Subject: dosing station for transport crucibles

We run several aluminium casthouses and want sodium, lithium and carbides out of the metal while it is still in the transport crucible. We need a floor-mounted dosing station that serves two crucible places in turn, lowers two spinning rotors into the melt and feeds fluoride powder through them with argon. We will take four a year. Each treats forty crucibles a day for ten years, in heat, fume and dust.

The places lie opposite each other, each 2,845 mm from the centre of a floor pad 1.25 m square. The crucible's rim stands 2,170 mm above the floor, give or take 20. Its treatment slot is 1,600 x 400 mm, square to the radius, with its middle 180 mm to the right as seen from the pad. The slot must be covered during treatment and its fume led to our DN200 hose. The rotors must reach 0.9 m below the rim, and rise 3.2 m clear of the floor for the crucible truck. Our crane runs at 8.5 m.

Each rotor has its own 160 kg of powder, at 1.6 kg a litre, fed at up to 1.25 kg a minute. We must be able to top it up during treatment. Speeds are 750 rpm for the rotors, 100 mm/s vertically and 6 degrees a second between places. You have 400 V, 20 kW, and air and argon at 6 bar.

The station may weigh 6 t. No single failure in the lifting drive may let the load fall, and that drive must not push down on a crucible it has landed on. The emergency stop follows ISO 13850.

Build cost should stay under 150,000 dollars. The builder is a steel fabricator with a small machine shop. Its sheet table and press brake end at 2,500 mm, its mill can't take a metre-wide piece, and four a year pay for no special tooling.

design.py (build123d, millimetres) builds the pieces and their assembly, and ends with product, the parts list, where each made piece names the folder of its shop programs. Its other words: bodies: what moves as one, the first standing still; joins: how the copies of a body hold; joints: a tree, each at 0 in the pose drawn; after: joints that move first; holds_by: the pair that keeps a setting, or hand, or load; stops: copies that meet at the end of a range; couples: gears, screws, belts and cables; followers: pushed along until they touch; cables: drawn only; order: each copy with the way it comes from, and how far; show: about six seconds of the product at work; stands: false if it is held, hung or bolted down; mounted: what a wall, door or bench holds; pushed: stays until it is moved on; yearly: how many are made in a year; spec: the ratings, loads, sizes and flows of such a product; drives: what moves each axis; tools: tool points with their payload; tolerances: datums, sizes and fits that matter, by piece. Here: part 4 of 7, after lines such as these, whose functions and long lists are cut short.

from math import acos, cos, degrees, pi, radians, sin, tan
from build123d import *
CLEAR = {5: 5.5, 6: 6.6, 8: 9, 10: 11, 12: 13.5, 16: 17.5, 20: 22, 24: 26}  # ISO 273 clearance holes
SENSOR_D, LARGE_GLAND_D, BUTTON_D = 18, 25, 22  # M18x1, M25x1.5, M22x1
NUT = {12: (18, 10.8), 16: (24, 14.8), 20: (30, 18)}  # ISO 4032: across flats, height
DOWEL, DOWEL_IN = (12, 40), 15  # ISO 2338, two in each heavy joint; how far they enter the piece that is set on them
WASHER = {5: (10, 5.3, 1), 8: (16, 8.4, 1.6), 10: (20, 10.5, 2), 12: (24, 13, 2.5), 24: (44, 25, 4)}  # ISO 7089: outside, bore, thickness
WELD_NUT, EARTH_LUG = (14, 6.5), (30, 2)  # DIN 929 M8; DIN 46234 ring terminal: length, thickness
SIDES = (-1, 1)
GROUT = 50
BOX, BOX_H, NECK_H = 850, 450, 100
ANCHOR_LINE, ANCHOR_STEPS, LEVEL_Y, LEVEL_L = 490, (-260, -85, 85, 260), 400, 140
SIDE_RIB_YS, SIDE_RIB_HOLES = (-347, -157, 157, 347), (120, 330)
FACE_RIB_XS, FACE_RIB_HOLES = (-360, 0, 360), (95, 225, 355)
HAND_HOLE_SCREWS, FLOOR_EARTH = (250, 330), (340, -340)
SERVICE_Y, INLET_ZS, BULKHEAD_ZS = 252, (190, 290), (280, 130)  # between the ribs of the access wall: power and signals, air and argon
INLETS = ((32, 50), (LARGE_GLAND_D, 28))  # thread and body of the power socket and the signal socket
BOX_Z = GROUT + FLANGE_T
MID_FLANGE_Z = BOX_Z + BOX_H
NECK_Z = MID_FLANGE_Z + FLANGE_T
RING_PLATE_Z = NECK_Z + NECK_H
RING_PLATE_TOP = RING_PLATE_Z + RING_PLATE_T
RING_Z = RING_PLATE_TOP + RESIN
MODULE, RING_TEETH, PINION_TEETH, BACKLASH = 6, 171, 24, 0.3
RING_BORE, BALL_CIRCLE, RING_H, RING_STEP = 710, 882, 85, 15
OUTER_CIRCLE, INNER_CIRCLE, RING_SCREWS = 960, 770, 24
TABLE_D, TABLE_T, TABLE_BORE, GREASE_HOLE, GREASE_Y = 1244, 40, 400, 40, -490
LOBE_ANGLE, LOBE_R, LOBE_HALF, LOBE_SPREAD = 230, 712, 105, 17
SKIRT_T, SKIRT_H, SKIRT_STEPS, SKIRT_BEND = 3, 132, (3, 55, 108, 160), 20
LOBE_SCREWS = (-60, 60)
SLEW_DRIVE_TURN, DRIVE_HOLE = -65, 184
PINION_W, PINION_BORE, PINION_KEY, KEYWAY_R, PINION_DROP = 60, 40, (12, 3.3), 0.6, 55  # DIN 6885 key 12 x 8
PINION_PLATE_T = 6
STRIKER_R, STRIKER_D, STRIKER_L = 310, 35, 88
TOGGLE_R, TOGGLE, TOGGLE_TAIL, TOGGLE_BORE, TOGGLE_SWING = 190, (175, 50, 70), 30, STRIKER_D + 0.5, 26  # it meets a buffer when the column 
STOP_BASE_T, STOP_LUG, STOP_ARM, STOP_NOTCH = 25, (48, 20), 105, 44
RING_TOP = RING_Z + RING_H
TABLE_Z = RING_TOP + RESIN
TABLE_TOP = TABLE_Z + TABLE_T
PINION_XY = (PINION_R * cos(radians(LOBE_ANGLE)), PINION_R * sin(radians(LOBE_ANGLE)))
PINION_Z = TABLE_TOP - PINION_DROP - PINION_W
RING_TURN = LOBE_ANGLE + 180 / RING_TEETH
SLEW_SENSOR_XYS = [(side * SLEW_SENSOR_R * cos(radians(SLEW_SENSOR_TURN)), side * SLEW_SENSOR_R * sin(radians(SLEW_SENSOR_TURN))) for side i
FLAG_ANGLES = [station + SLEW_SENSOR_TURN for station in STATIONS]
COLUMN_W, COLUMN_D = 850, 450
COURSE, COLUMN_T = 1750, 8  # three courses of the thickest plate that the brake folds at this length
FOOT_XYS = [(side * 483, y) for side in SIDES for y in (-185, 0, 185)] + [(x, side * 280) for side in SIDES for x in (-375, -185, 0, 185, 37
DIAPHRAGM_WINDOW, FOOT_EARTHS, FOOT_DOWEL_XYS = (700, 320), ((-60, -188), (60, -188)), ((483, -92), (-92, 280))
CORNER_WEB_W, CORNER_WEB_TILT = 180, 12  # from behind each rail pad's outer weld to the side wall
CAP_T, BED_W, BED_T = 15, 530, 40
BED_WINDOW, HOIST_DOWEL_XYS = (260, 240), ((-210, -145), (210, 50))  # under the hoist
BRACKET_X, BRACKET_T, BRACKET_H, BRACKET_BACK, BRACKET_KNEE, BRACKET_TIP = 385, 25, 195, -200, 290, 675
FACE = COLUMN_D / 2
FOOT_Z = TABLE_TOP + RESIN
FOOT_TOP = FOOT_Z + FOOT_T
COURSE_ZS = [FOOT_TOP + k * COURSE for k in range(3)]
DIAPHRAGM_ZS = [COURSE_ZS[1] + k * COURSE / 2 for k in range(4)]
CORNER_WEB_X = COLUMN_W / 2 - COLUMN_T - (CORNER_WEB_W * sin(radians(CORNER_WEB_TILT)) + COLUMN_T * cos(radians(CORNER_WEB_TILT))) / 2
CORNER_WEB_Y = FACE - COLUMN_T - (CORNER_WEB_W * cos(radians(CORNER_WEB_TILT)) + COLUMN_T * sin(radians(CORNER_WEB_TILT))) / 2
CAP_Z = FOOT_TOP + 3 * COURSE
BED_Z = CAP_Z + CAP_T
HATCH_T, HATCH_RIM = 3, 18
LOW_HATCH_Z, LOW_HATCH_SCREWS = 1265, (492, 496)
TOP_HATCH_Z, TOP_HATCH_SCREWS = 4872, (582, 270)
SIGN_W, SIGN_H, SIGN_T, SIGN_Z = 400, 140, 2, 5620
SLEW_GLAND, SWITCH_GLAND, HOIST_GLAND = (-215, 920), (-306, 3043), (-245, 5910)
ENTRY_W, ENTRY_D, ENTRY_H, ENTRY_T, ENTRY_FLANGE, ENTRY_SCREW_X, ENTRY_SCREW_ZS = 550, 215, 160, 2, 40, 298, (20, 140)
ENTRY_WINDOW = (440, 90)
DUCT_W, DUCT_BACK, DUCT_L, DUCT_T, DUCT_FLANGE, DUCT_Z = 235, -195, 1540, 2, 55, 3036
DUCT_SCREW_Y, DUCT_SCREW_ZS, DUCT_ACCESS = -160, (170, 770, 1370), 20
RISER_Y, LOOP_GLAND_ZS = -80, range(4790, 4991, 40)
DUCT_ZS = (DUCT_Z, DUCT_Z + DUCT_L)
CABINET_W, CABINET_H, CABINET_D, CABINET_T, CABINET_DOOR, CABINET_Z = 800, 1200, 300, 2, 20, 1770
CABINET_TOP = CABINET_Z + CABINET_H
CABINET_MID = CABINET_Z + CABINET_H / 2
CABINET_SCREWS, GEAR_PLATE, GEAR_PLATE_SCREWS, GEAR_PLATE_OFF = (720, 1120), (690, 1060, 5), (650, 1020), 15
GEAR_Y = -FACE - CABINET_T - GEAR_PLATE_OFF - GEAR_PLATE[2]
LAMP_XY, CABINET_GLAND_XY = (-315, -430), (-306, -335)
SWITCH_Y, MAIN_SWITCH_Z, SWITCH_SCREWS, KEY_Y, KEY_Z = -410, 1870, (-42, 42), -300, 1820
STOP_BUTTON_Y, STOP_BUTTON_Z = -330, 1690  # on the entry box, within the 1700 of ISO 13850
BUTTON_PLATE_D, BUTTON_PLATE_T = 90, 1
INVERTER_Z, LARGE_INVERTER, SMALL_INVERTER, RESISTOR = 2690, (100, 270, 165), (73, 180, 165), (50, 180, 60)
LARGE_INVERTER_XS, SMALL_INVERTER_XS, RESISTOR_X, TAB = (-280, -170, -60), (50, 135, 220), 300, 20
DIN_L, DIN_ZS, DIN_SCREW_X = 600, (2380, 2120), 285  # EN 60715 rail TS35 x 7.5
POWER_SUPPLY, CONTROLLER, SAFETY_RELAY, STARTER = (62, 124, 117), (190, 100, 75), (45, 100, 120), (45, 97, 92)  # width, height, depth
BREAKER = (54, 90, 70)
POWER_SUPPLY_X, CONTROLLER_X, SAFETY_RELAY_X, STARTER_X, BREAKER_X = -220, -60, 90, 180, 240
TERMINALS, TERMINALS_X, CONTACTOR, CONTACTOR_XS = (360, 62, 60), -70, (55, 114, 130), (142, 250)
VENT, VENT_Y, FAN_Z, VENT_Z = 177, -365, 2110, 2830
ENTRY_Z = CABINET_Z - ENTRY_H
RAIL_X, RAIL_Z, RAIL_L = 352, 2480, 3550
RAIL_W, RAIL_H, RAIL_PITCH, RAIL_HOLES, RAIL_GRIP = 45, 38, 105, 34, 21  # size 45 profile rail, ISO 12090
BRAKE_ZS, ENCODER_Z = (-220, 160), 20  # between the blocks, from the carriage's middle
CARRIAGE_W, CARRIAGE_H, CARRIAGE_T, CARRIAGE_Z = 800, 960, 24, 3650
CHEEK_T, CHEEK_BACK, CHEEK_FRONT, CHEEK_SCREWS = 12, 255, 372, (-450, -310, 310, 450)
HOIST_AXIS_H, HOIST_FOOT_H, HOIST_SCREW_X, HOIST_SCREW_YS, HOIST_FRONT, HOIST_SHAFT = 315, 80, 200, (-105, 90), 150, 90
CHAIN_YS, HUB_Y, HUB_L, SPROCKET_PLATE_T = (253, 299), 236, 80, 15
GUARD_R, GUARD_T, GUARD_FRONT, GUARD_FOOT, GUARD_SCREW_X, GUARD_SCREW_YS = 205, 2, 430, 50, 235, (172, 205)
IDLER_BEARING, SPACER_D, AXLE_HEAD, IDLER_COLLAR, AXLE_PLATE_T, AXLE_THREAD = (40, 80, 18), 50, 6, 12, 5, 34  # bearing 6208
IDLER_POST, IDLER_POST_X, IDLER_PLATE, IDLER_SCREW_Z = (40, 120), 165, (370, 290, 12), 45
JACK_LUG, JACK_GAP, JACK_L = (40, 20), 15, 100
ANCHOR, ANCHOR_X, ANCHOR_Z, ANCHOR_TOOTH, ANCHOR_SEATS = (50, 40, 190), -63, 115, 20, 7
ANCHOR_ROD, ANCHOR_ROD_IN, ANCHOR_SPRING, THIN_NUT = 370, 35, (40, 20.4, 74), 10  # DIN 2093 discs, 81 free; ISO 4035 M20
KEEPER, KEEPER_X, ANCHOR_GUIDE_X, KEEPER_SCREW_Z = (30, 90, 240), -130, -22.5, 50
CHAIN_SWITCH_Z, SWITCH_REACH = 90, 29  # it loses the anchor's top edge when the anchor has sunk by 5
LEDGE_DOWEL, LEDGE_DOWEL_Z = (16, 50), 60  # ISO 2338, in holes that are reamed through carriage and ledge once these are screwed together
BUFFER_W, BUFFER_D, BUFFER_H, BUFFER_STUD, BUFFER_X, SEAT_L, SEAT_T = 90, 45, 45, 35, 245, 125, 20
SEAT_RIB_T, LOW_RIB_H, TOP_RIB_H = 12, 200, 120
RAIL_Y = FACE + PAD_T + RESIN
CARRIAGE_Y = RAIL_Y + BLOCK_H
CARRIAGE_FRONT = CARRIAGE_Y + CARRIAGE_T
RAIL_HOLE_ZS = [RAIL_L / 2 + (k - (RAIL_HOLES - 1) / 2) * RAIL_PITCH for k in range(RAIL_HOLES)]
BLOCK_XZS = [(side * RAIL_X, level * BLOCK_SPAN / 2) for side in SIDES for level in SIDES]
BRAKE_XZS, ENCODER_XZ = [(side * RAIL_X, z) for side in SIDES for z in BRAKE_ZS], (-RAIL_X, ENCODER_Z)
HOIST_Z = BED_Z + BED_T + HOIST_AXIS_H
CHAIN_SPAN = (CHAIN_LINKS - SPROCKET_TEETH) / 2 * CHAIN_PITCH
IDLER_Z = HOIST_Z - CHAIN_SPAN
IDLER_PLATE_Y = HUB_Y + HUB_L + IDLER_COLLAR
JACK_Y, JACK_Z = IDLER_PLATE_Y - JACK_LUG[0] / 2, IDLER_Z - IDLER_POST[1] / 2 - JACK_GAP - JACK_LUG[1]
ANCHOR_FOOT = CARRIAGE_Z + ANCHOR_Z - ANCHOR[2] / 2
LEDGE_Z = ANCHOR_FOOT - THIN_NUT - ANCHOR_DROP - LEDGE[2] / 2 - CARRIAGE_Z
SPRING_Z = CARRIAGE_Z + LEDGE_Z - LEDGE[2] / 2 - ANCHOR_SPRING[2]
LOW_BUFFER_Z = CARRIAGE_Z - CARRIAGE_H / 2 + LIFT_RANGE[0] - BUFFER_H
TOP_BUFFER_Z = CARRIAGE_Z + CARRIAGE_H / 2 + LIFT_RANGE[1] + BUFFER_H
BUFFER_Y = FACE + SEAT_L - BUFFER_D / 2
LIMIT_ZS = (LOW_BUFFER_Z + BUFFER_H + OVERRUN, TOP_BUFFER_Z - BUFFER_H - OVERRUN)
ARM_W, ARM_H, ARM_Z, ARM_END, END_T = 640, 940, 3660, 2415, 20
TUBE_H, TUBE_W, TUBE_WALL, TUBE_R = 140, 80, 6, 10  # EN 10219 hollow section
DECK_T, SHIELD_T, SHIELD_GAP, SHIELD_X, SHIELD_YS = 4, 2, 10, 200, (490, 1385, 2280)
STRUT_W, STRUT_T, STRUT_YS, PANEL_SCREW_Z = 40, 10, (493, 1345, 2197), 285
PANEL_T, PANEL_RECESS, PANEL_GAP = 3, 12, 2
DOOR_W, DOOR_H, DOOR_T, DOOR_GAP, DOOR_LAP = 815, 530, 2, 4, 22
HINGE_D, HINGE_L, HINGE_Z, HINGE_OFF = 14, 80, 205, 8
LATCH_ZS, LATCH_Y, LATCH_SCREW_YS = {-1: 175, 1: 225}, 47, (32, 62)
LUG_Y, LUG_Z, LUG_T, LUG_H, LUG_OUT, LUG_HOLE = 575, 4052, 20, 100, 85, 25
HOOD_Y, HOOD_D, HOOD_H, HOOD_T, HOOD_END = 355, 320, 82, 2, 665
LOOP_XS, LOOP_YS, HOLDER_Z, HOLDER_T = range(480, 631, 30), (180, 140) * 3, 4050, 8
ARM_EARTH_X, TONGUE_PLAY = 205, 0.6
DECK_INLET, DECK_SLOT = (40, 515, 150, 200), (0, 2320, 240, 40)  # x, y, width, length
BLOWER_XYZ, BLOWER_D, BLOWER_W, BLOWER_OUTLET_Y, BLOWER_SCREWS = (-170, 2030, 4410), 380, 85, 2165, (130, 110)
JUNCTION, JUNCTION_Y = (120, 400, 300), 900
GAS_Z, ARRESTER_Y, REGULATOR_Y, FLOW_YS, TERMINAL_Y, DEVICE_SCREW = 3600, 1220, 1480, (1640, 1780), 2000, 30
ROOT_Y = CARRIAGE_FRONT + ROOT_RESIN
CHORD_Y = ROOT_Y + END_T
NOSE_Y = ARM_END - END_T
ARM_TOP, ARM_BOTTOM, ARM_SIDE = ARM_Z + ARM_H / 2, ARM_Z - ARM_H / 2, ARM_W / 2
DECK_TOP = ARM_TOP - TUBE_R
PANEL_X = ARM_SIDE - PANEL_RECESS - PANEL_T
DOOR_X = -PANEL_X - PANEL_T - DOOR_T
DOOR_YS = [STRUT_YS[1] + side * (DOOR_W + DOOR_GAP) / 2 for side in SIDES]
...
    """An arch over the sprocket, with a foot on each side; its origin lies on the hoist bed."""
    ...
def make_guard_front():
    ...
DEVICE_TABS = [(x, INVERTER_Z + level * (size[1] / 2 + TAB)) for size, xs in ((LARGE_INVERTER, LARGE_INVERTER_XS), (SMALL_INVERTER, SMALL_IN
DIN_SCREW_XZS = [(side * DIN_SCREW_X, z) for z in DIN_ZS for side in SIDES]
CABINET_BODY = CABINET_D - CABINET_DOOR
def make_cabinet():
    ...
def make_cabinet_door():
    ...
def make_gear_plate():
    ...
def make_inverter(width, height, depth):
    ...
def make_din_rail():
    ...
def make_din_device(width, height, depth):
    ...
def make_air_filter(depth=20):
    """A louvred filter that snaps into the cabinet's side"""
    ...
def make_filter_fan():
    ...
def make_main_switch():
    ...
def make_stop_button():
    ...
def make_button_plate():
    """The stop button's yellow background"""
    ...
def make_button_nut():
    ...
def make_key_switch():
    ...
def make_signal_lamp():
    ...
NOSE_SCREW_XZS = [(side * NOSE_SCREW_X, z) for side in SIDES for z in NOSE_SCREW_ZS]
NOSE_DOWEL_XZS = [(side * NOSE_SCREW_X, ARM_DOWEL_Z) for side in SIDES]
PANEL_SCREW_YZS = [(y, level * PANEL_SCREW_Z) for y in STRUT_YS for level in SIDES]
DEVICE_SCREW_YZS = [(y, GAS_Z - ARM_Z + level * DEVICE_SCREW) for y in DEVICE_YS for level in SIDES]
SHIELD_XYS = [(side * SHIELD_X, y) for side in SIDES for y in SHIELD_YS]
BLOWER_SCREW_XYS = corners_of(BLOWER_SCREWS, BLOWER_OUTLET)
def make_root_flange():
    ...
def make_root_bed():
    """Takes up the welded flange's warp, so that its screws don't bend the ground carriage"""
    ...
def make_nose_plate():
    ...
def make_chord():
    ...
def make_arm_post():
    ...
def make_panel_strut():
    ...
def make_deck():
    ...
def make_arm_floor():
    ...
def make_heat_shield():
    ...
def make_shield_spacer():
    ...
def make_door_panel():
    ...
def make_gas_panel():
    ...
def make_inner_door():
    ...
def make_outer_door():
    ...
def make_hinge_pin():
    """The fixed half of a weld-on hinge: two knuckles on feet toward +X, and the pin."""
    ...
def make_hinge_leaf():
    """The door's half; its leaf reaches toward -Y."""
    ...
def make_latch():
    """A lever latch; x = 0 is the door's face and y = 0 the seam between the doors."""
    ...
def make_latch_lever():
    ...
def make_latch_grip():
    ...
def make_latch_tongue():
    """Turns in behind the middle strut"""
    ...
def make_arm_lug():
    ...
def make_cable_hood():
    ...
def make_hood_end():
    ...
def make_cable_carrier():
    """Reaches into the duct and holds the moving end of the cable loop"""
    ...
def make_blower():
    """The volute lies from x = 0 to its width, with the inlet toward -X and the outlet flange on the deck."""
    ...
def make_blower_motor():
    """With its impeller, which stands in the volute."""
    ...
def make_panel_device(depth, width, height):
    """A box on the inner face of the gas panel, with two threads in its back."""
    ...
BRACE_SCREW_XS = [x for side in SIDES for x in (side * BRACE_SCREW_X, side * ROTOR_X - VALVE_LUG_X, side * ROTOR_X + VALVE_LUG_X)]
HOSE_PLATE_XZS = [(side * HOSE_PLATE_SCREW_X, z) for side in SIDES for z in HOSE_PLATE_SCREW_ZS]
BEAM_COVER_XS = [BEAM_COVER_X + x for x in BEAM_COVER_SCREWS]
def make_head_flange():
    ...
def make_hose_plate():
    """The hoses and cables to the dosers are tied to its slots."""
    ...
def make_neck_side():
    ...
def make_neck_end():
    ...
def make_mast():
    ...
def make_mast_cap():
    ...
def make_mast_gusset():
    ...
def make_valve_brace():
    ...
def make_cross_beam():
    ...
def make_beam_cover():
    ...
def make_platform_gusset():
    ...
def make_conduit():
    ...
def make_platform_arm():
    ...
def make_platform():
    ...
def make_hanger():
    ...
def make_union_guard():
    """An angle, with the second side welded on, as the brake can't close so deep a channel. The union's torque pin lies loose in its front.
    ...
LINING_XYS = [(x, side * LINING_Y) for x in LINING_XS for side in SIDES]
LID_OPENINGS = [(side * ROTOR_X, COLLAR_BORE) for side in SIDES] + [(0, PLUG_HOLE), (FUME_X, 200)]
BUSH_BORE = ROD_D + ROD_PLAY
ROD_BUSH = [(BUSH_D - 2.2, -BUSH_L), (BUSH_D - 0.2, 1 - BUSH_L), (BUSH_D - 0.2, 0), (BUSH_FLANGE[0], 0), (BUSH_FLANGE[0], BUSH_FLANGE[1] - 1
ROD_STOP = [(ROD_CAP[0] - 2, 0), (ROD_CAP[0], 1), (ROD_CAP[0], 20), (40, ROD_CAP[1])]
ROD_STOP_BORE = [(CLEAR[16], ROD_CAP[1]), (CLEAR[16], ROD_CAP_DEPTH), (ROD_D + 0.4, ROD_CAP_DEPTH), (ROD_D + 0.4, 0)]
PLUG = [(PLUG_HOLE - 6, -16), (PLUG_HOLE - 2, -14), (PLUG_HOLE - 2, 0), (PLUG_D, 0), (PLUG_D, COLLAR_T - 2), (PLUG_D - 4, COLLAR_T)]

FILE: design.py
def make_beam_cap():
    with BuildPart() as cap:
        with BuildSketch(Plane.XZ):
            RectangleRounded(TUBE_W - 4, TUBE_H - 4, TUBE_R - 2)
        extrude(amount=BEAM_CAP_T)
    return cap.part


def make_rod_bush():
    return round_piece(ROD_BUSH + [(BUSH_BORE, BUSH_FLANGE[1]), (BUSH_BORE, -BUSH_L)])


def make_hanger_rod():
    with BuildPart() as rod:
        boss(ROD_D, ROD_L)
        tap(16, 32, [(0, 0, 0)], UP)
        tap(16, 32, [(0, 0, ROD_L)], DOWN)
    return rod.part


def make_rod_sleeve():
    """Meets the bush before the lid reaches the heat cans."""
    return ring(SLEEVE_D, SLEEVE_D - 2 * SLEEVE_WALL, SLEEVE_L)


def make_rod_stop():
    return round_piece(ROD_STOP + ROD_STOP_BORE)


def make_fork():
    """z = 0 is its pin."""
    half = FORK_W / 2
    with BuildPart() as fork:
        block((-half, half), (-half, half), (-19, FORK_L - FORK_NECK[1]))
        fillet(fork.faces().sort_by(Axis.Z)[0].edges().filter_by(Axis.X), 14)
        boss(*FORK_NECK, [(0, 0, FORK_L)], DOWN)
        block((-FORK_SLOT[0] / 2, FORK_SLOT[0] / 2), (-half, half), (-19, FORK_SLOT[1]), CUT)
        drill(16.1, FORK_W, [(-half, 0, 0)], RIGHT)
        drill(16, FORK_L - FORK_SLOT[1], [(0, 0, FORK_L)], DOWN)
    return fork.part


def make_lid_plate():
    with BuildPart() as plate:
        with BuildSketch():
            with Locations((LID_X, 0)):
                RectangleRounded(LID_L - 2 * LID_RIM_T, LID_W - 2 * LID_RIM_T, LID_R - LID_RIM_T)
            for x, d in LID_OPENINGS:
                holes(d, [(x, 0)])
        extrude(amount=LID_T)
    return plate.part


def make_lid_rim():
    """One of two halves."""
    half, end = LID_W / 2, LID_L / 2
    with BuildPart() as rim:
        extrude(folded([(0, -half), (end, -half), (end, half), (0, half)], LID_RIM_T, LID_R - LID_RIM_T), LID_H)
    return rim.part


def make_lid_lining():
    with BuildPart() as lining:
        with BuildSketch():
            with Locations((LID_X, 0)):
                RectangleRounded(LID_L - 24, LID_W - 24, LID_R)
            for x, d in LID_OPENINGS:
                holes(d, [(x, 0)])
            holes(LINING_BOSS_D + 4, LINING_XYS)
        extrude(amount=LINING_T)
    return lining.part


def make_lining_boss():
    """Takes the screw's force, so that the board isn't crushed"""
    with BuildPart() as stud:
        boss(LINING_BOSS_D, LINING_T)
        tap(8, 16, [(0, 0, 0)], UP)
    return stud.part


def make_lining_washer():
    return ring(LINING_WASHER[0], CLEAR[8], LINING_WASHER[1])


def make_lid_collar():
    return ring(COLLAR_D, COLLAR_BORE, COLLAR_T)


def make_lid_plug():
    """Closes the sampling hole."""
    return round_piece([(0, PLUG[0][1]), *PLUG, (0, COLLAR_T)])


def make_lid_bar():
    half, high = LID_BAR[0] / 2, LID_BAR[1]
    with BuildPart() as bar:
        extrude(outline([(-half, 0), (half, 0), (half, high, 20), (-half, high, 20)], Plane.YZ), LID_BAR[2] / 2, both=True)
    return bar.part


def make_lid_lug():
    """Its pin lies across the lid, so that the lid can tip when one end lands first."""
    half, high, t = LID_LUG[0] / 2, *LID_LUG[1:]
    with BuildPart() as lug:
        extrude(outline([(-half, 0), (half, 0), (half, high, 20), (-half, high, 20)], Plane.XZ), t / 2, both=True)
        drill(16.5, t, [(0, -t / 2, FORK_PIN_H)], FRONT)
    return lug.part


def make_switch_bracket():
    """On the beam at the lid's long end, which lands first; its switch sees the rod stop come up"""
    with BuildPart() as bracket:
        with BuildSketch(Plane.XZ):
            Rectangle(*LID_BRACKET[:2], align=(Align.CENTER, Align.MIN))
            holes(SENSOR_D, [(0, LID_SWITCH_Z - ROD_BEAM_Z - TUBE_H / 2)])
        extrude(amount=-LID_BRACKET[2])
    return bracket.part


def make_fume_stub():
    return ring(STUB_D, STUB_D - 2 * STUB_T, STUB_H)


def make_fume_bell():
    """Stands over the lid's stub with 30 of play all round, so that the lid can float and tip"""
    return ring(BELL_D, BELL_D - 2 * STUB_T, BELL_H)


def make_bell_top():
    return ring(BELL_D, FUME_D - 2 * FUME_WALL, FUME_WALL)


def make_fume_riser():
    return ring(FUME_D, FUME_D - 2 * FUME_WALL, FUME_Z - FUME_BEND - RISER_Z)


def make_fume_elbow():
    with BuildPart() as elbow:
        with BuildSketch():
            Circle(FUME_D / 2)
            Circle(FUME_D / 2 - FUME_WALL, mode=CUT)
        revolve(axis=Axis((0, -FUME_BEND, 0), RIGHT), revolution_arc=90)
    return elbow.part


def fume_flange(hole):
    with BuildPart() as flange:
        with BuildSketch():
            Circle(FUME_FLANGE_D / 2)
            Circle(FUME_D / 2 - FUME_WALL, mode=CUT)
            holes(hole, circle_of(FUME_CIRCLE, 4, 45))
        extrude(amount=FUME_FLANGE_T)
    return flange.part


def make_elbow_flange():
    return fume_flange(10)


def make_pipe_flange():
    return fume_flange(CLEAR[10])


def make_fume_pipe():
    """The plant's extraction hose goes on its free end"""
    return ring(FUME_D, FUME_D - 2 * FUME_WALL, FUME_PIPE_Y - FUME_END)


def make_pipe_saddle():
    root, seat = ARM_SIDE - FUME_X, ARM_TOP - TUBE_H / 2 - FUME_Z
    with BuildPart() as saddle:
        with BuildSketch(Plane.XZ):
            add(outline([(root, seat - 55), (-110, -160), (90, -160, 20), (90, -50), (-110, -50), (root, seat + 55)]))
            Circle(FUME_D / 2, mode=CUT)
        extrude(amount=SADDLE_T / 2, both=True)
    return saddle.part


# ================================================================ assembly
def copies(piece, places):
    return [(place if isinstance(place, Location) else Location(place)) * piece for place in places]


def outward(x, y, z):
    """Two places, left and right of the arm, for a piece that reaches along its +X."""
    return [turned_to((-x, y, z), 180), turned_to((x, y, z), 0)]


def on_rotors(z, way=UP):
    return [at((side * ROTOR_X, ROTOR_Y, z), way) for side in SIDES]


def on_dosers(y, z, x=0):
    return [(side * ROTOR_X + x, y, z) for side in SIDES]


def on_augers(y):
    return [Location((side * ROTOR_X, y, AUGER_Z), (-90, 0, 0)) for side in SIDES]


def round_rotors(d, count, start, z, way):
    return [at((*xy, z), way) for side in SIDES for xy in circle_of(d, count, start, (side * ROTOR_X, ROTOR_Y))]


def on_back(y, xzs):
    return [at((x, y, z), BACK) for x, z in xzs]


def on_front(y, xzs, rise=0):
    return [at((x, y, z + rise), FRONT) for x, z in xzs]


def on_top(z, xys, way=UP):
    return [at((x, y, z), way) for x, y in xys]


def round_cans(r, angle, z):
    return [Location((side * ROTOR_X, ROTOR_Y, 0)) * at(polar(r, angle, z), polar(1, angle)) for side in SIDES]


SIDE_RIBS = [turned_to((side * BOX / 2, y, BOX_Z), 90 - 90 * side) for side in SIDES for y in SIDE_RIB_YS]
FACE_RIBS = [turned_to((x, side * BOX / 2, BOX_Z), 90 * side) for side in SIDES for x in FACE_RIB_XS]
LOW_RIB_XS, TOP_RIB_XS = ([side * BUFFER_X + edge * (BUFFER_W + out * SEAT_RIB_T) / 2 for side in SIDES for edge in SIDES] for out in SIDES)
PINION_PLACE = turned_to((*PINION_XY, PINION_Z), LOBE_ANGLE - 180)
ALONG_Y = (-90, 0, 0)
EARTHS = [turned_to((*FLOOR_EARTH, BOX_Z), 180), *[turned_to((x, y, FOOT_TOP), 180 * (x < 0)) for x, y in FOOT_EARTHS], Location((ARM_EARTH_X, CHORD_Y, ARM_Z), ALONG_Y)]
DOOR_LEVELS = [(side, level) for side in SIDES for level in SIDES]
LATCHES = [Location((DOOR_X, STRUT_YS[1], ARM_Z + level * LATCH_ZS[side]), (90 - 90 * side, 0, 0)) for side, level in DOOR_LEVELS]
HINGES = [Location((HINGE_X, HINGE_YS[side > 0], ARM_Z + level * HINGE_Z), (90 - 90 * side, 0, 0)) for side, level in DOOR_LEVELS]
CLAMPS = [turned_to(place, turn + half) for place, turn in zip(on_dosers(HOPPER_Y, VESSEL_TOP - RIM_T), CLAMP_TURNS) for half in (0, 180)]
IDLER_BEARINGS = [Location((0, y, IDLER_Z), ALONG_Y) for y in (HUB_Y, HUB_Y + HUB_L - IDLER_BEARING[2])]
PAIR_BEARINGS = [Location((side * ROTOR_X, ROTOR_Y, PAIR_Z + k * PAIR_BEARING[2])) for side in SIDES for k in (0, 1)]
LEVEL_SWITCHES = [at((side * ROTOR_X, HOPPER_Y - SOCKET_OUT, z), BACK) for side in SIDES for z in SOCKET_ZS]
VALVES = on_dosers(HOPPER_Y, VALVE_Z)
OUTRIGGER_ZS = [OUTRIGGER_Z + level * OUTRIGGER_STEP for level in SIDES]
OUTRIGGER_ROOT = OUTRIGGER_X + OUTRIGGER_PLATE[2]
STOP_PLACE = turned_to((0, 0, RING_PLATE_Z), 180)  # opposite the striker
TOGGLE_PLACE = STOP_PLACE * Location((TOGGLE_R, 0, STOP_BASE_T))
STOP_LUGS = [TOGGLE_PLACE * turned_to((0, 0, 0), side * TOGGLE_SWING) * Location((STOP_ARM, side * (TOGGLE[1] / 2 + BUFFER_H), STOP_LUG[0] / 2), (side * 90, 0, 0)) for side in SIDES]
AXLE_PLATES = [at((0, IDLER_PLATE_Y + IDLER_PLATE[2], IDLER_Z), FRONT), TOGGLE_PLACE * Location((0, 0, TOGGLE[2] + 0.5))]
DOWELS = [*on_top(RING_Z + DOWEL_IN, OUTER_DOWEL_XYS, DOWN), *on_top(RING_TOP - DOWEL_IN, INNER_DOWEL_XYS), *on_top(FOOT_Z + DOWEL_IN, FOOT_DOWEL_XYS, DOWN),
          *on_back(ROOT_Y + DOWEL_IN, [(x, ARM_Z + z) for x, z in ROOT_DOWEL_XZS]), *on_front(NOSE_Y, NOSE_DOWEL_XZS, ARM_Z), *on_top(BED_Z + BED_T + DOWEL_IN, HOIST_DOWEL_XYS, DOWN)]
JACK_XYS, ANCHOR_ROD_XYS = [(side * IDLER_POST_X, JACK_Y) for side in SIDES], [(ANCHOR_X, y) for y in CHAIN_YS]
CHAIN_SWITCHES = [at((ANCHOR_GUIDE_X + KEEPER[0] / 2, y, CARRIAGE_Z + ANCHOR_Z + CHAIN_SWITCH_Z), RIGHT) for y in CHAIN_YS]
NIPPLES = [at((side * ROTOR_X, HOPPER_Y, z), way) for side in SIDES for z, way in ((VESSEL_LID_TOP, UP), (HOPPER_Z, DOWN))]
SLEEVE_XYS = [(x, y + (SLEEVE_D - ROD_D) / 2 - SLEEVE_WALL) for x, y in ROD_XYS]  # a loose fit: each lies against its rod when it is welded
FORKS = [turned_to((x, y, LID_TOP + FORK_PIN_H), 90 if y > ROTOR_Y else -90) for x, y in ROD_XYS]

if __name__ == "__main__":
    assembly = Compound(children=[
        Location((0, 0, GROUT)) * make_floor_flange(),  # Floor flange-1
        turned_to((0, 0, BOX_Z), -90) * make_pedestal_wall(),  # Pedestal wall-1
        turned_to((0, 0, BOX_Z), 90) * make_access_wall(),  # Access wall-1
        turned_to((BOX / 2, 0, BOX_Z + BOX_H / 2), 90) * make_access_cover(),  # Access cover-1
        *copies(make_hex_screw(8, 12), [at((BOX / 2 + HATCH_T, y, z), RIGHT) for y, z in corners_of(HAND_HOLE_SCREWS, (0, BOX_Z + BOX_H / 2))]),  # Access screw
        *copies(make_earth_lug(), EARTHS),  # Earth lug
        *copies(make_hex_screw(8, 16), [place * Location((0, 0, EARTH_LUG[1])) for place in EARTHS]),  # Earth screw
        *copies(make_side_rib(), SIDE_RIBS),  # Side rib
        *copies(make_face_rib(), FACE_RIBS),  # Face rib
        Location((0, 0, MID_FLANGE_Z)) * make_mid_flange(),  # Mid flange-1
        *copies(make_pedestal_neck(), [turned_to((0, 0, NECK_Z), 90 * side) for side in SIDES]),  # Pedestal neck
        Location((0, 0, RING_PLATE_Z)) * make_ring_plate(),  # Ring plate-1
        *copies(make_station_flag(), [turned_to((0, 0, RING_PLATE_Z), angle) for angle in FLAG_ANGLES]),  # Station flag
        *copies(make_hex_screw(24, LEVEL_L), on_top(LEVEL_L, LEVEL_XYS)),  # Levelling screw
        at((BOX / 2, SERVICE_Y, INLET_ZS[0]), RIGHT) * make_wall_socket(*INLETS[0]),  # Supply socket-1
        at((BOX / 2, SERVICE_Y, INLET_ZS[1]), RIGHT) * make_wall_socket(*INLETS[1]),  # Signal socket-1
        *copies(make_bulkhead_union(), [at((BOX / 2, -SERVICE_Y, z), RIGHT) for z in BULKHEAD_ZS]),  # Bulkhead union
        STOP_PLACE * make_stop_base(),  # Stop base-1
        *copies(make_stop_lug(), STOP_LUGS),  # Stop lug
        *copies(make_nut(12), [place * at((0, 0, -STOP_LUG[1]), DOWN) for place in STOP_LUGS]),  # Buffer nut
        STOP_PLACE * Location((TOGGLE_R, 0, 0)) * make_toggle_pin(),  # Toggle pin-1
        TOGGLE_PLACE * make_toggle(),  # Toggle-1
        Location((STRIKER_R, 0, TABLE_TOP)) * make_striker(),  # Striker-1
        *copies(make_dowel(*DOWEL), DOWELS),  # Dowel
        Location((0, 0, RING_PLATE_TOP)) * make_ring_bed(MODULE * (RING_TEETH - 3), BALL_CIRCLE, OUTER_CIRCLE),  # Lower ring bed-1
        Location((0, 0, RING_TOP)) * make_ring_bed(BALL_CIRCLE - 10, RING_BORE, INNER_CIRCLE),  # Upper ring bed-1
        *copies(make_hose_union(), outward(ROTOR_X, ROTOR_Y, CHAMBER_Z + CHAMBER_H)),  # Hose union
        turned_to((0, 0, RING_Z), RING_TURN) * make_ring_gear(),  # Ring gear-1
        Location((0, 0, RING_Z)) * make_ring_race(),  # Ring race-1
        *copies(make_cap_screw(16, 100), on_top(RING_TOP - RING_STEP, circle_of(OUTER_CIRCLE, RING_SCREWS)) + on_top(RING_Z + RING_STEP, circle_of(INNER_CIRCLE, RING_SCREWS), DOWN)),  # Ring screw
        Location((0, 0, TABLE_Z)) * make_turntable(),  # Turntable-1
        *copies(make_slew_switch(), on_top(TABLE_TOP, SLEW_SENSOR_XYS)),  # Slew switch
        *copies(make_skirt(), [turned_to((0, 0, TABLE_TOP - SKIRT_H), start) for start in SKIRT_STARTS]),  # Skirt
        turned_to((0, 0, TABLE_TOP - SKIRT_H), LOBE_ANGLE) * make_lobe_skirt(),  # Lobe skirt-1
        turned_to((0, 0, TABLE_TOP - SKIRT_H), LOBE_ANGLE) * make_lobe_floor(),  # Lobe floor-1
        *copies(make_button_screw(6, 16), [at(polar(TABLE_D / 2 + SKIRT_T, a, SKIRT_SCREW_Z), polar(1, a)) for a in SKIRT_ANGLES] + [turned_to((0, 0, 0), LOBE_ANGLE) * at((LOBE_R + SKIRT_T, y, SKIRT_SCREW_Z), RIGHT) for y in LOBE_SCREWS]),  # Skirt screw
        turned_to((*PINION_XY, TABLE_TOP), SLEW_DRIVE_TURN) * make_slew_gearmotor(),  # Slew gearmotor-1

        PINION_PLACE * Location((0, 0, PINION_W)) * make_slew_shaft(),  # Slew shaft-1
        PINION_PLACE * make_pinion(),  # Pinion-1
        Location((*PINION_XY, PINION_Z - PINION_PLATE_T)) * make_pinion_plate(),  # Pinion plate-1
        at((*PINION_XY, PINION_Z - PINION_PLATE_T), DOWN) * make_hex_screw(16, 35),  # Pinion screw-1
        *copies(make_hex_screw(12, 35), on_top(TABLE_TOP + 15, DRIVE_SCREW_XYS)),  # Slew drive screw
        Location((0, 0, TABLE_TOP)) * make_foot_bed(),  # Foot bed-1
        Location((0, 0, FOOT_Z)) * make_foot_plate(),  # Foot plate-1
        *copies(make_washer(24), on_top(FOOT_TOP, FOOT_XYS)),  # Foot washer
        *copies(make_hex_screw(24, 70), on_top(FOOT_TOP + WASHER[24][2], FOOT_XYS)),  # Foot screw
        Location((0, 0, COURSE_ZS[0])) * make_lower_back(),  # Lower back-1
        Location((0, 0, COURSE_ZS[1])) * make_middle_back(),  # Middle back-1
        Location((0, 0, COURSE_ZS[2])) * make_upper_back(),  # Upper back-1
        turned_to((0, 0, COURSE_ZS[0]), 180) * make_lower_front(),  # Lower front-1
        turned_to((0, 0, COURSE_ZS[1]), 180) * make_middle_front(),  # Middle front-1
        turned_to((0, 0, COURSE_ZS[2]), 180) * make_upper_front(),  # Upper front-1
        *copies(make_diaphragm(), [(0, 0, z - COLUMN_T / 2) for z in DIAPHRAGM_ZS]),  # Diaphragm
        *copies(make_corner_web(), [turned_to((side * CORNER_WEB_X, CORNER_WEB_Y, z + COLUMN_T / 2), side * CORNER_WEB_TILT) for z in DIAPHRAGM_ZS for side in SIDES]),  # Corner web
        Location((0, 0, CAP_Z)) * make_column_cap(),  # Column cap-1
        Location((0, 0, BED_Z)) * make_hoist_bed(),  # Hoist bed-1
        *copies(make_top_bracket(), [(-BRACKET_X - BRACKET_T, 0, BED_Z), (BRACKET_X, 0, BED_Z)]),  # Top bracket
        *copies(make_rail_pad(), [(side * RAIL_X, FACE, RAIL_Z) for side in SIDES]),  # Rail pad
        *copies(make_buffer_seat(), [(side * BUFFER_X, FACE, z) for z in (LOW_BUFFER_Z - SEAT_T, TOP_BUFFER_Z) for side in SIDES]),  # Buffer seat
        *copies(make_low_seat_rib(), [Location((x, FACE, LOW_BUFFER_Z - SEAT_T), (0, 180, 0)) for x in LOW_RIB_XS]),  # Low seat rib
        *copies(make_top_seat_rib(), [(x, FACE, TOP_BUFFER_Z) for x in TOP_RIB_XS]),  # Top seat rib
        *copies(make_buffer(), [Location((side * BUFFER_X, BUFFER_Y, z), (0, turn, 0)) for z, turn in ((LOW_BUFFER_Z, 0), (TOP_BUFFER_Z, 180)) for side in SIDES] + STOP_LUGS),  # Buffer
        *copies(make_lift_switch(), on_front(FACE, [(0, z) for z in LIMIT_ZS])),  # Lift switch
        Location((0, -FACE, LOW_HATCH_Z)) * make_lower_hatch(),  # Lower hatch-1
        Location((0, -FACE, TOP_HATCH_Z)) * make_upper_hatch(),  # Upper hatch-1
        *copies(make_hex_screw(8, 12), on_back(-FACE - HATCH_T, HATCH_SCREW_XZS) + on_back(-FACE - ENTRY_T, ENTRY_SCREW_XZS) + on_top(BED_Z + BED_T + GUARD_T, GUARD_SCREW_XYS)),  # Cover screw
        Location((0, -FACE, SIGN_Z)) * make_name_plate(),  # Name plate-1
        *copies(make_gland(20, 13), on_back(-FACE, [SLEW_GLAND, SWITCH_GLAND]) + on_top(CABINET_TOP, [CABINET_GLAND_XY])),  # Gland
        *copies(make_gland(32, 23), on_back(-FACE, [HOIST_GLAND])),  # Hoist gland
        *copies(make_gland(LARGE_GLAND_D, 17), [at((COLUMN_W / 2 - COLUMN_T, RISER_Y, z), LEFT) for z in LOOP_GLAND_ZS] + on_top(HOLDER_Z + HOLDER_T, zip(LOOP_XS, LOOP_YS))),  # Loop gland
        Location((0, -FACE, ENTRY_Z + ENTRY_H / 2), ALONG_Y) * make_edge_trim(ENTRY_WINDOW, 30, COLUMN_T),  # Entry trim-1
        Location((0, -FACE, ENTRY_Z)) * make_entry_box(),  # Entry box-1
        Location((0, -FACE, ENTRY_Z)) * make_entry_floor(),  # Entry floor-1
        *copies(make_duct(), [(COLUMN_W / 2, 0, z) for z in DUCT_ZS]),  # Duct
        *copies(make_duct_end(), [(COLUMN_W / 2, 0, z) for z in (DUCT_Z, DUCT_Z + 2 * DUCT_L - DUCT_T)]),  # Duct end
        *copies(make_cap_screw(8, 12), [at((COLUMN_W / 2 + DUCT_T, DUCT_SCREW_Y, z), RIGHT) for z in DUCT_SCREW_HEIGHTS]),  # Duct screw
        *copies(make_rail_bed(), [(side * RAIL_X, RAIL_Y, RAIL_Z) for side in SIDES]),  # Rail bed
        *copies(make_rail(), [(side * RAIL_X, RAIL_Y, RAIL_Z) for side in SIDES]),  # Rail
        *copies(make_cap_screw(12, 45), on_front(RAIL_Y + RAIL_GRIP, [(side * RAIL_X, z) for side in SIDES for z in RAIL_HOLE_ZS], RAIL_Z)),  # Rail screw
        *copies(make_guide_block(), [(x, RAIL_Y, CARRIAGE_Z + z) for x, z in BLOCK_XZS]),  # Guide block
        *copies(make_rail_brake(), [(x, RAIL_Y, CARRIAGE_Z + z) for x, z in BRAKE_XZS]),  # Rail brake
        Location((ENCODER_XZ[0], RAIL_Y, CARRIAGE_Z + ENCODER_Z)) * make_rail_encoder(),  # Rail encoder-1
        Location((0, CARRIAGE_Y, CARRIAGE_Z)) * make_carriage(),  # Carriage-1
        *copies(make_cap_screw(10, 40), on_front(CARRIAGE_FRONT, CARRIAGE_BLOCK_XZS, CARRIAGE_Z)),  # Block screw
        *copies(make_cheek(), [(x, 0, CARRIAGE_Z) for x in (-CARRIAGE_W / 2 - CHEEK_T, CARRIAGE_W / 2)]),  # Cheek
        *copies(make_cap_screw(8, 25), [at((side * (CARRIAGE_W / 2 + CHEEK_T), CARRIAGE_Y + CARRIAGE_T / 2, CARRIAGE_Z + z), (side, 0, 0)) for side in SIDES for z in CHEEK_SCREWS]),  # Cheek screw
        *copies(make_chain_anchor(), [(*xy, CARRIAGE_Z + ANCHOR_Z) for xy in ANCHOR_ROD_XYS]),  # Chain anchor
        *copies(make_stud(20, ANCHOR_ROD), on_top(ANCHOR_FOOT + ANCHOR_ROD_IN, ANCHOR_ROD_XYS)),  # Anchor rod
        *copies(make_nut(20, THIN_NUT), on_top(ANCHOR_FOOT, ANCHOR_ROD_XYS, DOWN)),  # Rod lock nut
        *copies(make_anchor_spring(), on_top(SPRING_Z, ANCHOR_ROD_XYS)),  # Anchor spring
        *copies(make_nut(20), on_top(SPRING_Z, ANCHOR_ROD_XYS, DOWN)),  # Anchor nut
        *copies(make_nut(20, THIN_NUT), on_top(SPRING_Z - NUT[20][1], ANCHOR_ROD_XYS, DOWN)),  # Anchor lock nut
        Location((ANCHOR_X, CARRIAGE_Y, CARRIAGE_Z + LEDGE_Z)) * make_anchor_ledge(),  # Anchor ledge-1
        Location((ANCHOR_GUIDE_X, CARRIAGE_Y, CARRIAGE_Z + ANCHOR_Z)) * make_anchor_guide(),  # Anchor guide-1
        *copies(make_barrel_switch(), CHAIN_SWITCHES),  # Chain switch
        Location((KEEPER_X, CARRIAGE_Y, CARRIAGE_Z + ANCHOR_Z)) * make_chain_keeper(),  # Chain keeper-1
        *copies(make_cap_screw(16, 50), on_front(CARRIAGE_FRONT, ANCHOR_SCREW_XZS, CARRIAGE_Z)),  # Anchor screw
        *copies(make_dowel(*LEDGE_DOWEL), on_front(CARRIAGE_FRONT - LEDGE_DOWEL[1], LEDGE_DOWEL_XZS, CARRIAGE_Z)),  # Anchor dowel
        Location((0, 0, HOIST_Z)) * make_hoist_gearmotor(),  # Hoist gearmotor-1
        Location((0, HUB_Y, HOIST_Z), (90, 0, 0)) * make_hoist_shaft(),  # Hoist shaft-1
        *copies(make_washer(24), on_top(BED_Z + BED_T + HOIST_FOOT_H, HOIST_SCREW_XYS)),  # Hoist washer
        *copies(make_hex_screw(24, 110), on_top(BED_Z + BED_T + HOIST_FOOT_H + WASHER[24][2], HOIST_SCREW_XYS)),  # Hoist screw
        Location((0, HUB_Y, HOIST_Z), ALONG_Y) * make_drive_sprocket(),  # Drive sprocket-1
        Location((0, HUB_Y + HUB_L, HOIST_Z), ALONG_Y) * make_sprocket_plate(),  # Sprocket plate-1
        at((0, HUB_Y + HUB_L + SPROCKET_PLATE_T, HOIST_Z), FRONT) * make_hex_screw(24, 50),  # Sprocket screw-1
        *copies(make_chain(), [(0, y, HOIST_Z - CHAIN_SPAN / 2) for y in CHAIN_YS]),  # Chain
        Location((0, HUB_Y, IDLER_Z), ALONG_Y) * make_idler_sprocket(),  # Idler sprocket-1
        *copies(make_outer_ring(*IDLER_BEARING), IDLER_BEARINGS),  # Idler bearing outer
        *copies(make_inner_ring(*IDLER_BEARING), IDLER_BEARINGS),  # Idler bearing inner
        Location((0, HUB_Y, IDLER_Z), ALONG_Y) * make_idler_axle(),  # Idler axle-1
        Location((0, HUB_Y + IDLER_BEARING[2], IDLER_Z), ALONG_Y) * make_idler_spacer(),  # Idler spacer-1
        Location((0, HUB_Y + HUB_L, IDLER_Z), ALONG_Y) * make_idler_collar(),  # Idler collar-1
        *copies(make_jack_lug(), on_top(JACK_Z, JACK_XYS)),  # Jack lug
        *copies(make_hex_screw(12, JACK_L), on_top(IDLER_Z - IDLER_POST[1] / 2 - JACK_L, JACK_XYS, DOWN)),  # Jack screw
        *copies(make_nut(12), on_top(JACK_Z, JACK_XYS, DOWN)),  # Jack nut
        *copies(make_idler_post(), [(side * IDLER_POST_X, FACE, IDLER_Z) for side in SIDES]),  # Idler post
        Location((0, IDLER_PLATE_Y, IDLER_Z)) * make_idler_plate(),  # Idler plate-1
        Location((0, IDLER_PLATE_Y, IDLER_Z)) * make_idler_guard(),  # Idler guard-1
        *copies(make_washer(12), on_front(IDLER_PLATE_Y + IDLER_PLATE[2], IDLER_SCREW_XZS, IDLER_Z)),  # Idler washer
        *copies(make_axle_plate(), AXLE_PLATES),  # Axle plate
        *copies(make_hex_screw(16, 35), [place * Location((0, 0, AXLE_PLATE_T)) for place in AXLE_PLATES]),  # Axle screw
        *copies(make_hex_screw(12, 35), on_front(IDLER_PLATE_Y + IDLER_PLATE[2] + WASHER[12][2], IDLER_SCREW_XZS, IDLER_Z)),  # Idler screw
        Location((0, GUARD_FRONT - GUARD_L, BED_Z + BED_T)) * make_hoist_guard(),  # Hoist guard-1
        Location((0, GUARD_FRONT, BED_Z + BED_T)) * make_guard_front(),  # Guard front-1
        Location((0, -FACE, CABINET_MID)) * make_cabinet(),  # Cabinet-1
        Location((0, -FACE - CABINET_BODY, CABINET_MID)) * make_cabinet_door(),  # Cabinet door-1
        *copies(make_washer(8), on_back(-FACE - CABINET_T, CABINET_SCREW_XZS)),  # Cabinet washer
        *copies(make_cap_screw(8, 12), on_back(-FACE - CABINET_T - WASHER[8][2], CABINET_SCREW_XZS)),  # Cabinet screw
        Location((0, GEAR_Y, CABINET_MID)) * make_gear_plate(),  # Gear plate-1
        *copies(make_cap_screw(8, 16), on_back(GEAR_Y, corners_of(GEAR_PLATE_SCREWS, (0, CABINET_MID)))),  # Gear plate screw
        *copies(make_inverter(*LARGE_INVERTER), [(x, GEAR_Y, INVERTER_Z) for x in LARGE_INVERTER_XS]),  # Large inverter
        *copies(make_inverter(*SMALL_INVERTER), [(x, GEAR_Y, INVERTER_Z) for x in SMALL_INVERTER_XS]),  # Small inverter
        Location((RESISTOR_X, GEAR_Y, INVERTER_Z)) * make_inverter(*RESISTOR),  # Braking resistor-1
        *copies(make_din_rail(), [(0, GEAR_Y, z) for z in DIN_ZS]),  # Mounting rail
        *copies(make_cap_screw(5, 8), on_back(GEAR_Y - 3, DEVICE_TABS) + on_back(GEAR_Y - 1, DIN_SCREW_XZS)),  # Device screw
        Location((POWER_SUPPLY_X, GEAR_Y, DIN_ZS[0])) * make_din_device(*POWER_SUPPLY),  # Power supply-1
        Location((CONTROLLER_X, GEAR_Y, DIN_ZS[0])) * make_din_device(*CONTROLLER),  # Controller-1
        Location((SAFETY_RELAY_X, GEAR_Y, DIN_ZS[0])) * make_din_device(*SAFETY_RELAY),  # Safety relay-1
        Location((STARTER_X, GEAR_Y, DIN_ZS[0])) * make_din_device(*STARTER),  # Blower starter-1
        Location((BREAKER_X, GEAR_Y, DIN_ZS[0])) * make_din_device(*BREAKER),  # Branch breaker-1
        Location((TERMINALS_X, GEAR_Y, DIN_ZS[1])) * make_din_device(*TERMINALS),  # Terminal strip-1
        *copies(make_din_device(*CONTACTOR), [(x, GEAR_Y, DIN_ZS[1]) for x in CONTACTOR_XS]),  # Contactor
        Location((CABINET_W / 2, SWITCH_Y, MAIN_SWITCH_Z)) * make_main_switch(),  # Main switch-1
        *copies(make_cap_screw(5, 12), [at((CABINET_W / 2 + 4, SWITCH_Y, MAIN_SWITCH_Z + z), RIGHT) for z in SWITCH_SCREWS]),  # Switch screw
        at((CABINET_W / 2, KEY_Y, KEY_Z), RIGHT) * make_key_switch(),  # Key switch-1
        at((ENTRY_W / 2, STOP_BUTTON_Y, STOP_BUTTON_Z), RIGHT) * make_button_plate(),  # Button plate-1
        at((ENTRY_W / 2 + BUTTON_PLATE_T, STOP_BUTTON_Y, STOP_BUTTON_Z), RIGHT) * make_stop_button(),  # Stop button-1
        at((ENTRY_W / 2 - ENTRY_T, STOP_BUTTON_Y, STOP_BUTTON_Z), LEFT) * make_button_nut(),  # Button nut-1
        Location((*LAMP_XY, CABINET_TOP)) * make_signal_lamp(),  # Signal lamp-1
        Location((CABINET_W / 2, VENT_Y, FAN_Z)) * make_filter_fan(),  # Filter fan-1
        Location((CABINET_W / 2, VENT_Y, VENT_Z)) * make_air_filter(),  # Air filter-1
        Location((0, CARRIAGE_FRONT, ARM_Z)) * make_root_bed(),  # Root bed-1
        Location((0, ROOT_Y, ARM_Z)) * make_root_flange(),  # Root flange-1
        *copies(make_cap_screw(20, 45), on_front(CHORD_Y, ROOT_SCREW_XZS, ARM_Z)),  # Root screw
        *copies(make_chord(), [Location((side * (ARM_SIDE - TUBE_W / 2), CHORD_Y, ARM_Z + level * (ARM_H - TUBE_H) / 2), (0, 90 + 90 * level, 0)) for level in SIDES for side in SIDES]),  # Chord
        *copies(make_arm_post(), [turned_to((side * (ARM_SIDE - TUBE_W / 2), NOSE_Y - TUBE_H / 2, ARM_BOTTOM + TUBE_H), 90 + 90 * side) for side in SIDES]),  # Arm post
        Location((0, NOSE_Y, ARM_Z)) * make_nose_plate(),  # Nose plate-1
        *copies(make_panel_strut(), [(side * (PANEL_X - STRUT_T / 2), y, ARM_Z) for side in SIDES for y in STRUT_YS]),  # Panel strut
        Location((0, 0, DECK_TOP - DECK_T)) * make_deck(),  # Deck-1
        Location((0, 0, ARM_BOTTOM + TUBE_R)) * make_arm_floor(),  # Arm floor-1
        *copies(make_weld_nut(), on_top(ARM_BOTTOM + TUBE_R + DECK_T, SHIELD_XYS) + on_top(DECK_TOP - DECK_T, BLOWER_SCREW_XYS, DOWN)),  # Weld nut
        Location((*DECK_INLET[:2], DECK_TOP - DECK_T)) * make_edge_trim(DECK_INLET[2:], 15, DECK_T),  # Inlet trim-1
        Location((*DECK_SLOT[:2], DECK_TOP - DECK_T)) * make_edge_trim(DECK_SLOT[2:], 15, DECK_T),  # Slot trim-1
        Location((0, 0, ARM_BOTTOM - SHIELD_GAP - SHIELD_T)) * make_heat_shield(),  # Heat shield-1
        *copies(make_shield_spacer(), on_top(ARM_BOTTOM - SHIELD_GAP, SHIELD_XYS)),  # Shield spacer
        *copies(make_hex_screw(8, 35), on_top(ARM_BOTTOM - SHIELD_GAP - SHIELD_T, SHIELD_XYS, DOWN)),  # Shield screw
        Location((-PANEL_X - PANEL_T, 0, ARM_Z)) * make_door_panel(),  # Door panel-1
        Location((PANEL_X, 0, ARM_Z)) * make_gas_panel(),  # Gas panel-1
        *copies(make_hex_screw(8, 12), [at((side * (PANEL_X + PANEL_T), y, ARM_Z + z), (side, 0, 0)) for side in SIDES for y, z in PANEL_SCREW_YZS]),  # Panel screw
        Location((DOOR_X, DOOR_YS[0], ARM_Z)) * make_inner_door(),  # Inner door-1
        Location((DOOR_X, DOOR_YS[1], ARM_Z)) * make_outer_door(),  # Outer door-1
        *copies(make_hinge_pin(), HINGES),  # Hinge pin
        *copies(make_hinge_leaf(), HINGES),  # Hinge leaf
        *copies(make_latch(), LATCHES),  # Latch
        *copies(make_cap_screw(5, 10), [place * at((DOOR_T, y, 0), RIGHT) for place in LATCHES for y in LATCH_SCREW_YS]),  # Latch screw
        *copies(make_latch_lever(), LATCHES),  # Latch lever
        *copies(make_latch_grip(), LATCHES),  # Latch grip
        *copies(make_latch_tongue(), LATCHES),  # Latch tongue
        *copies(make_washer(5), [place * at((TONGUE_X + 4, LATCH_Y, 0), RIGHT) for place in LATCHES]),  # Tongue washer
        *copies(make_button_screw(5, 10), [place * at((TONGUE_X + 4 + WASHER[5][2], LATCH_Y, 0), RIGHT) for place in LATCHES]),  # Tongue screw
        *copies(make_arm_lug(), outward(ARM_SIDE, LUG_Y, LUG_Z)),  # Arm lug
        Location((-ARM_SIDE, HOOD_Y, ARM_TOP)) * make_cable_hood(),  # Cable hood-1
        *copies(make_hood_end(), [(x, HOOD_Y, ARM_TOP) for x in (-ARM_SIDE, HOOD_END - HOOD_T)]),  # Hood end
        Location((0, 0, HOLDER_Z)) * make_cable_carrier(),  # Cable carrier-1
        Location(BLOWER_XYZ) * make_blower(),  # Blower-1
        at((BLOWER_XYZ[0] + BLOWER_W, *BLOWER_XYZ[1:]), RIGHT) * make_blower_motor(),  # Blower motor-1
        *copies(make_hex_screw(8, 20), on_top(DECK_TOP + 6, BLOWER_SCREW_XYS)),  # Blower screw

        Location((PANEL_X, JUNCTION_Y, GAS_Z)) * make_panel_device(*JUNCTION),  # Junction box-1
        Location((PANEL_X, ARRESTER_Y, GAS_Z)) * make_panel_device(70, 60, 110),  # Arrester valve-1
        Location((PANEL_X, REGULATOR_Y, GAS_Z)) * make_panel_device(80, 70, 170),  # Gas regulator-1
        *copies(make_panel_device(70, 50, 130), [(PANEL_X, y, GAS_Z) for y in FLOW_YS]),  # Flow controller
        Location((PANEL_X, TERMINAL_Y, GAS_Z)) * make_panel_device(75, 220, 110),  # Valve terminal-1
        *copies(make_cap_screw(6, 12), [at((PANEL_X + PANEL_T, y, ARM_Z + z), RIGHT) for y, z in DEVICE_SCREW_YZS]),  # Gas panel screw
        Location((0, ARM_END, ARM_Z)) * make_head_flange(),  # Head flange-1
        *copies(make_cap_screw(16, 40), on_front(NECK_Y, NOSE_SCREW_XZS, ARM_Z)),  # Nose screw
        Location((0, ARM_END, HOSE_PLATE_Z)) * make_hose_plate(),  # Hose plate-1
        *copies(make_button_screw(6, 16), on_back(ARM_END - HOSE_PLATE[2], [(x, HOSE_PLATE_Z + z) for x, z in HOSE_PLATE_XZS])),  # Hose plate screw
        *copies(make_neck_side(), [(x, NECK_Y, ARM_BOTTOM) for x in (-NECK_W / 2, NECK_W / 2 - NECK_T)]),  # Neck side
        *copies(make_neck_end(), [(0, NECK_Y, z) for z in (ARM_BOTTOM, PLATFORM_Z - NECK_T)]),  # Neck end
        *copies(make_mast(), [(side * MAST_X, MAST_Y + MAST_D / 2, MAST_Z) for side in SIDES]),  # Mast
        Location((0, MAST_Y, MAST_TOP)) * make_mast_cap(),  # Mast cap-1
        *copies(make_mast_gusset(), outward(NECK_W / 2, MAST_Y + 25, MAST_TOP)),  # Mast gusset
        Location((0, BRACE_Y, MAST_TOP + MAST_CAP_T)) * make_valve_brace(),  # Valve brace-1
        *copies(make_washer(10), on_top(MAST_TOP + MAST_CAP_T + BRACE_T, [(x, BRACE_Y) for x in BRACE_SCREW_XS])),  # Brace washer
        *copies(make_hex_screw(10, 30), on_top(MAST_TOP + MAST_CAP_T + BRACE_T + WASHER[10][2], [(x, BRACE_Y) for x in BRACE_SCREW_XS])),  # Brace screw
        *copies(make_cross_beam(), outward(NECK_W / 2, MAST_Y + MAST_D / 2, PLATFORM_Z - BEAM / 2)),  # Cross beam
        *copies(make_beam_cover(), outward(BEAM_COVER_X, MAST_Y + MAST_D / 2, PLATFORM_Z - BEAM - BEAM_COVER[2])),  # Beam cover
        *copies(make_hex_screw(10, 20), on_top(PLATFORM_Z - BEAM - BEAM_COVER[2], [(side * x, MAST_Y + MAST_D / 2) for side in SIDES for x in BEAM_COVER_XS], DOWN)),  # Beam cover screw
        *copies(make_platform_gusset(), [(side * PLATFORM_GUSSET_X, MAST_Y + (MAST_D - BEAM) / 2, PLATFORM_Z) for side in SIDES]),  # Platform gusset
        *copies(make_conduit(), [(side * (ROTOR_X + (BEAM + CONDUIT) / 2), CONDUIT_Y, CONDUIT_ZS[0]) for side in SIDES]),  # Conduit
        *copies(make_platform_arm(), outward(NECK_W / 2, NECK_Y + PLATFORM_ARM / 2, PLATFORM_Z - PLATFORM_ARM / 2)),  # Platform arm
        *copies(make_platform(), on_dosers(0, PLATFORM_Z)),  # Platform
        *copies(make_hanger(), on_dosers(HANGER_Y + HANGER_D / 2, HANGER_Z)),  # Hanger
        *copies(make_union_guard(), on_dosers(HANGER_Y + HANGER_D / 2, UNION_GUARD_Z)),  # Union guard
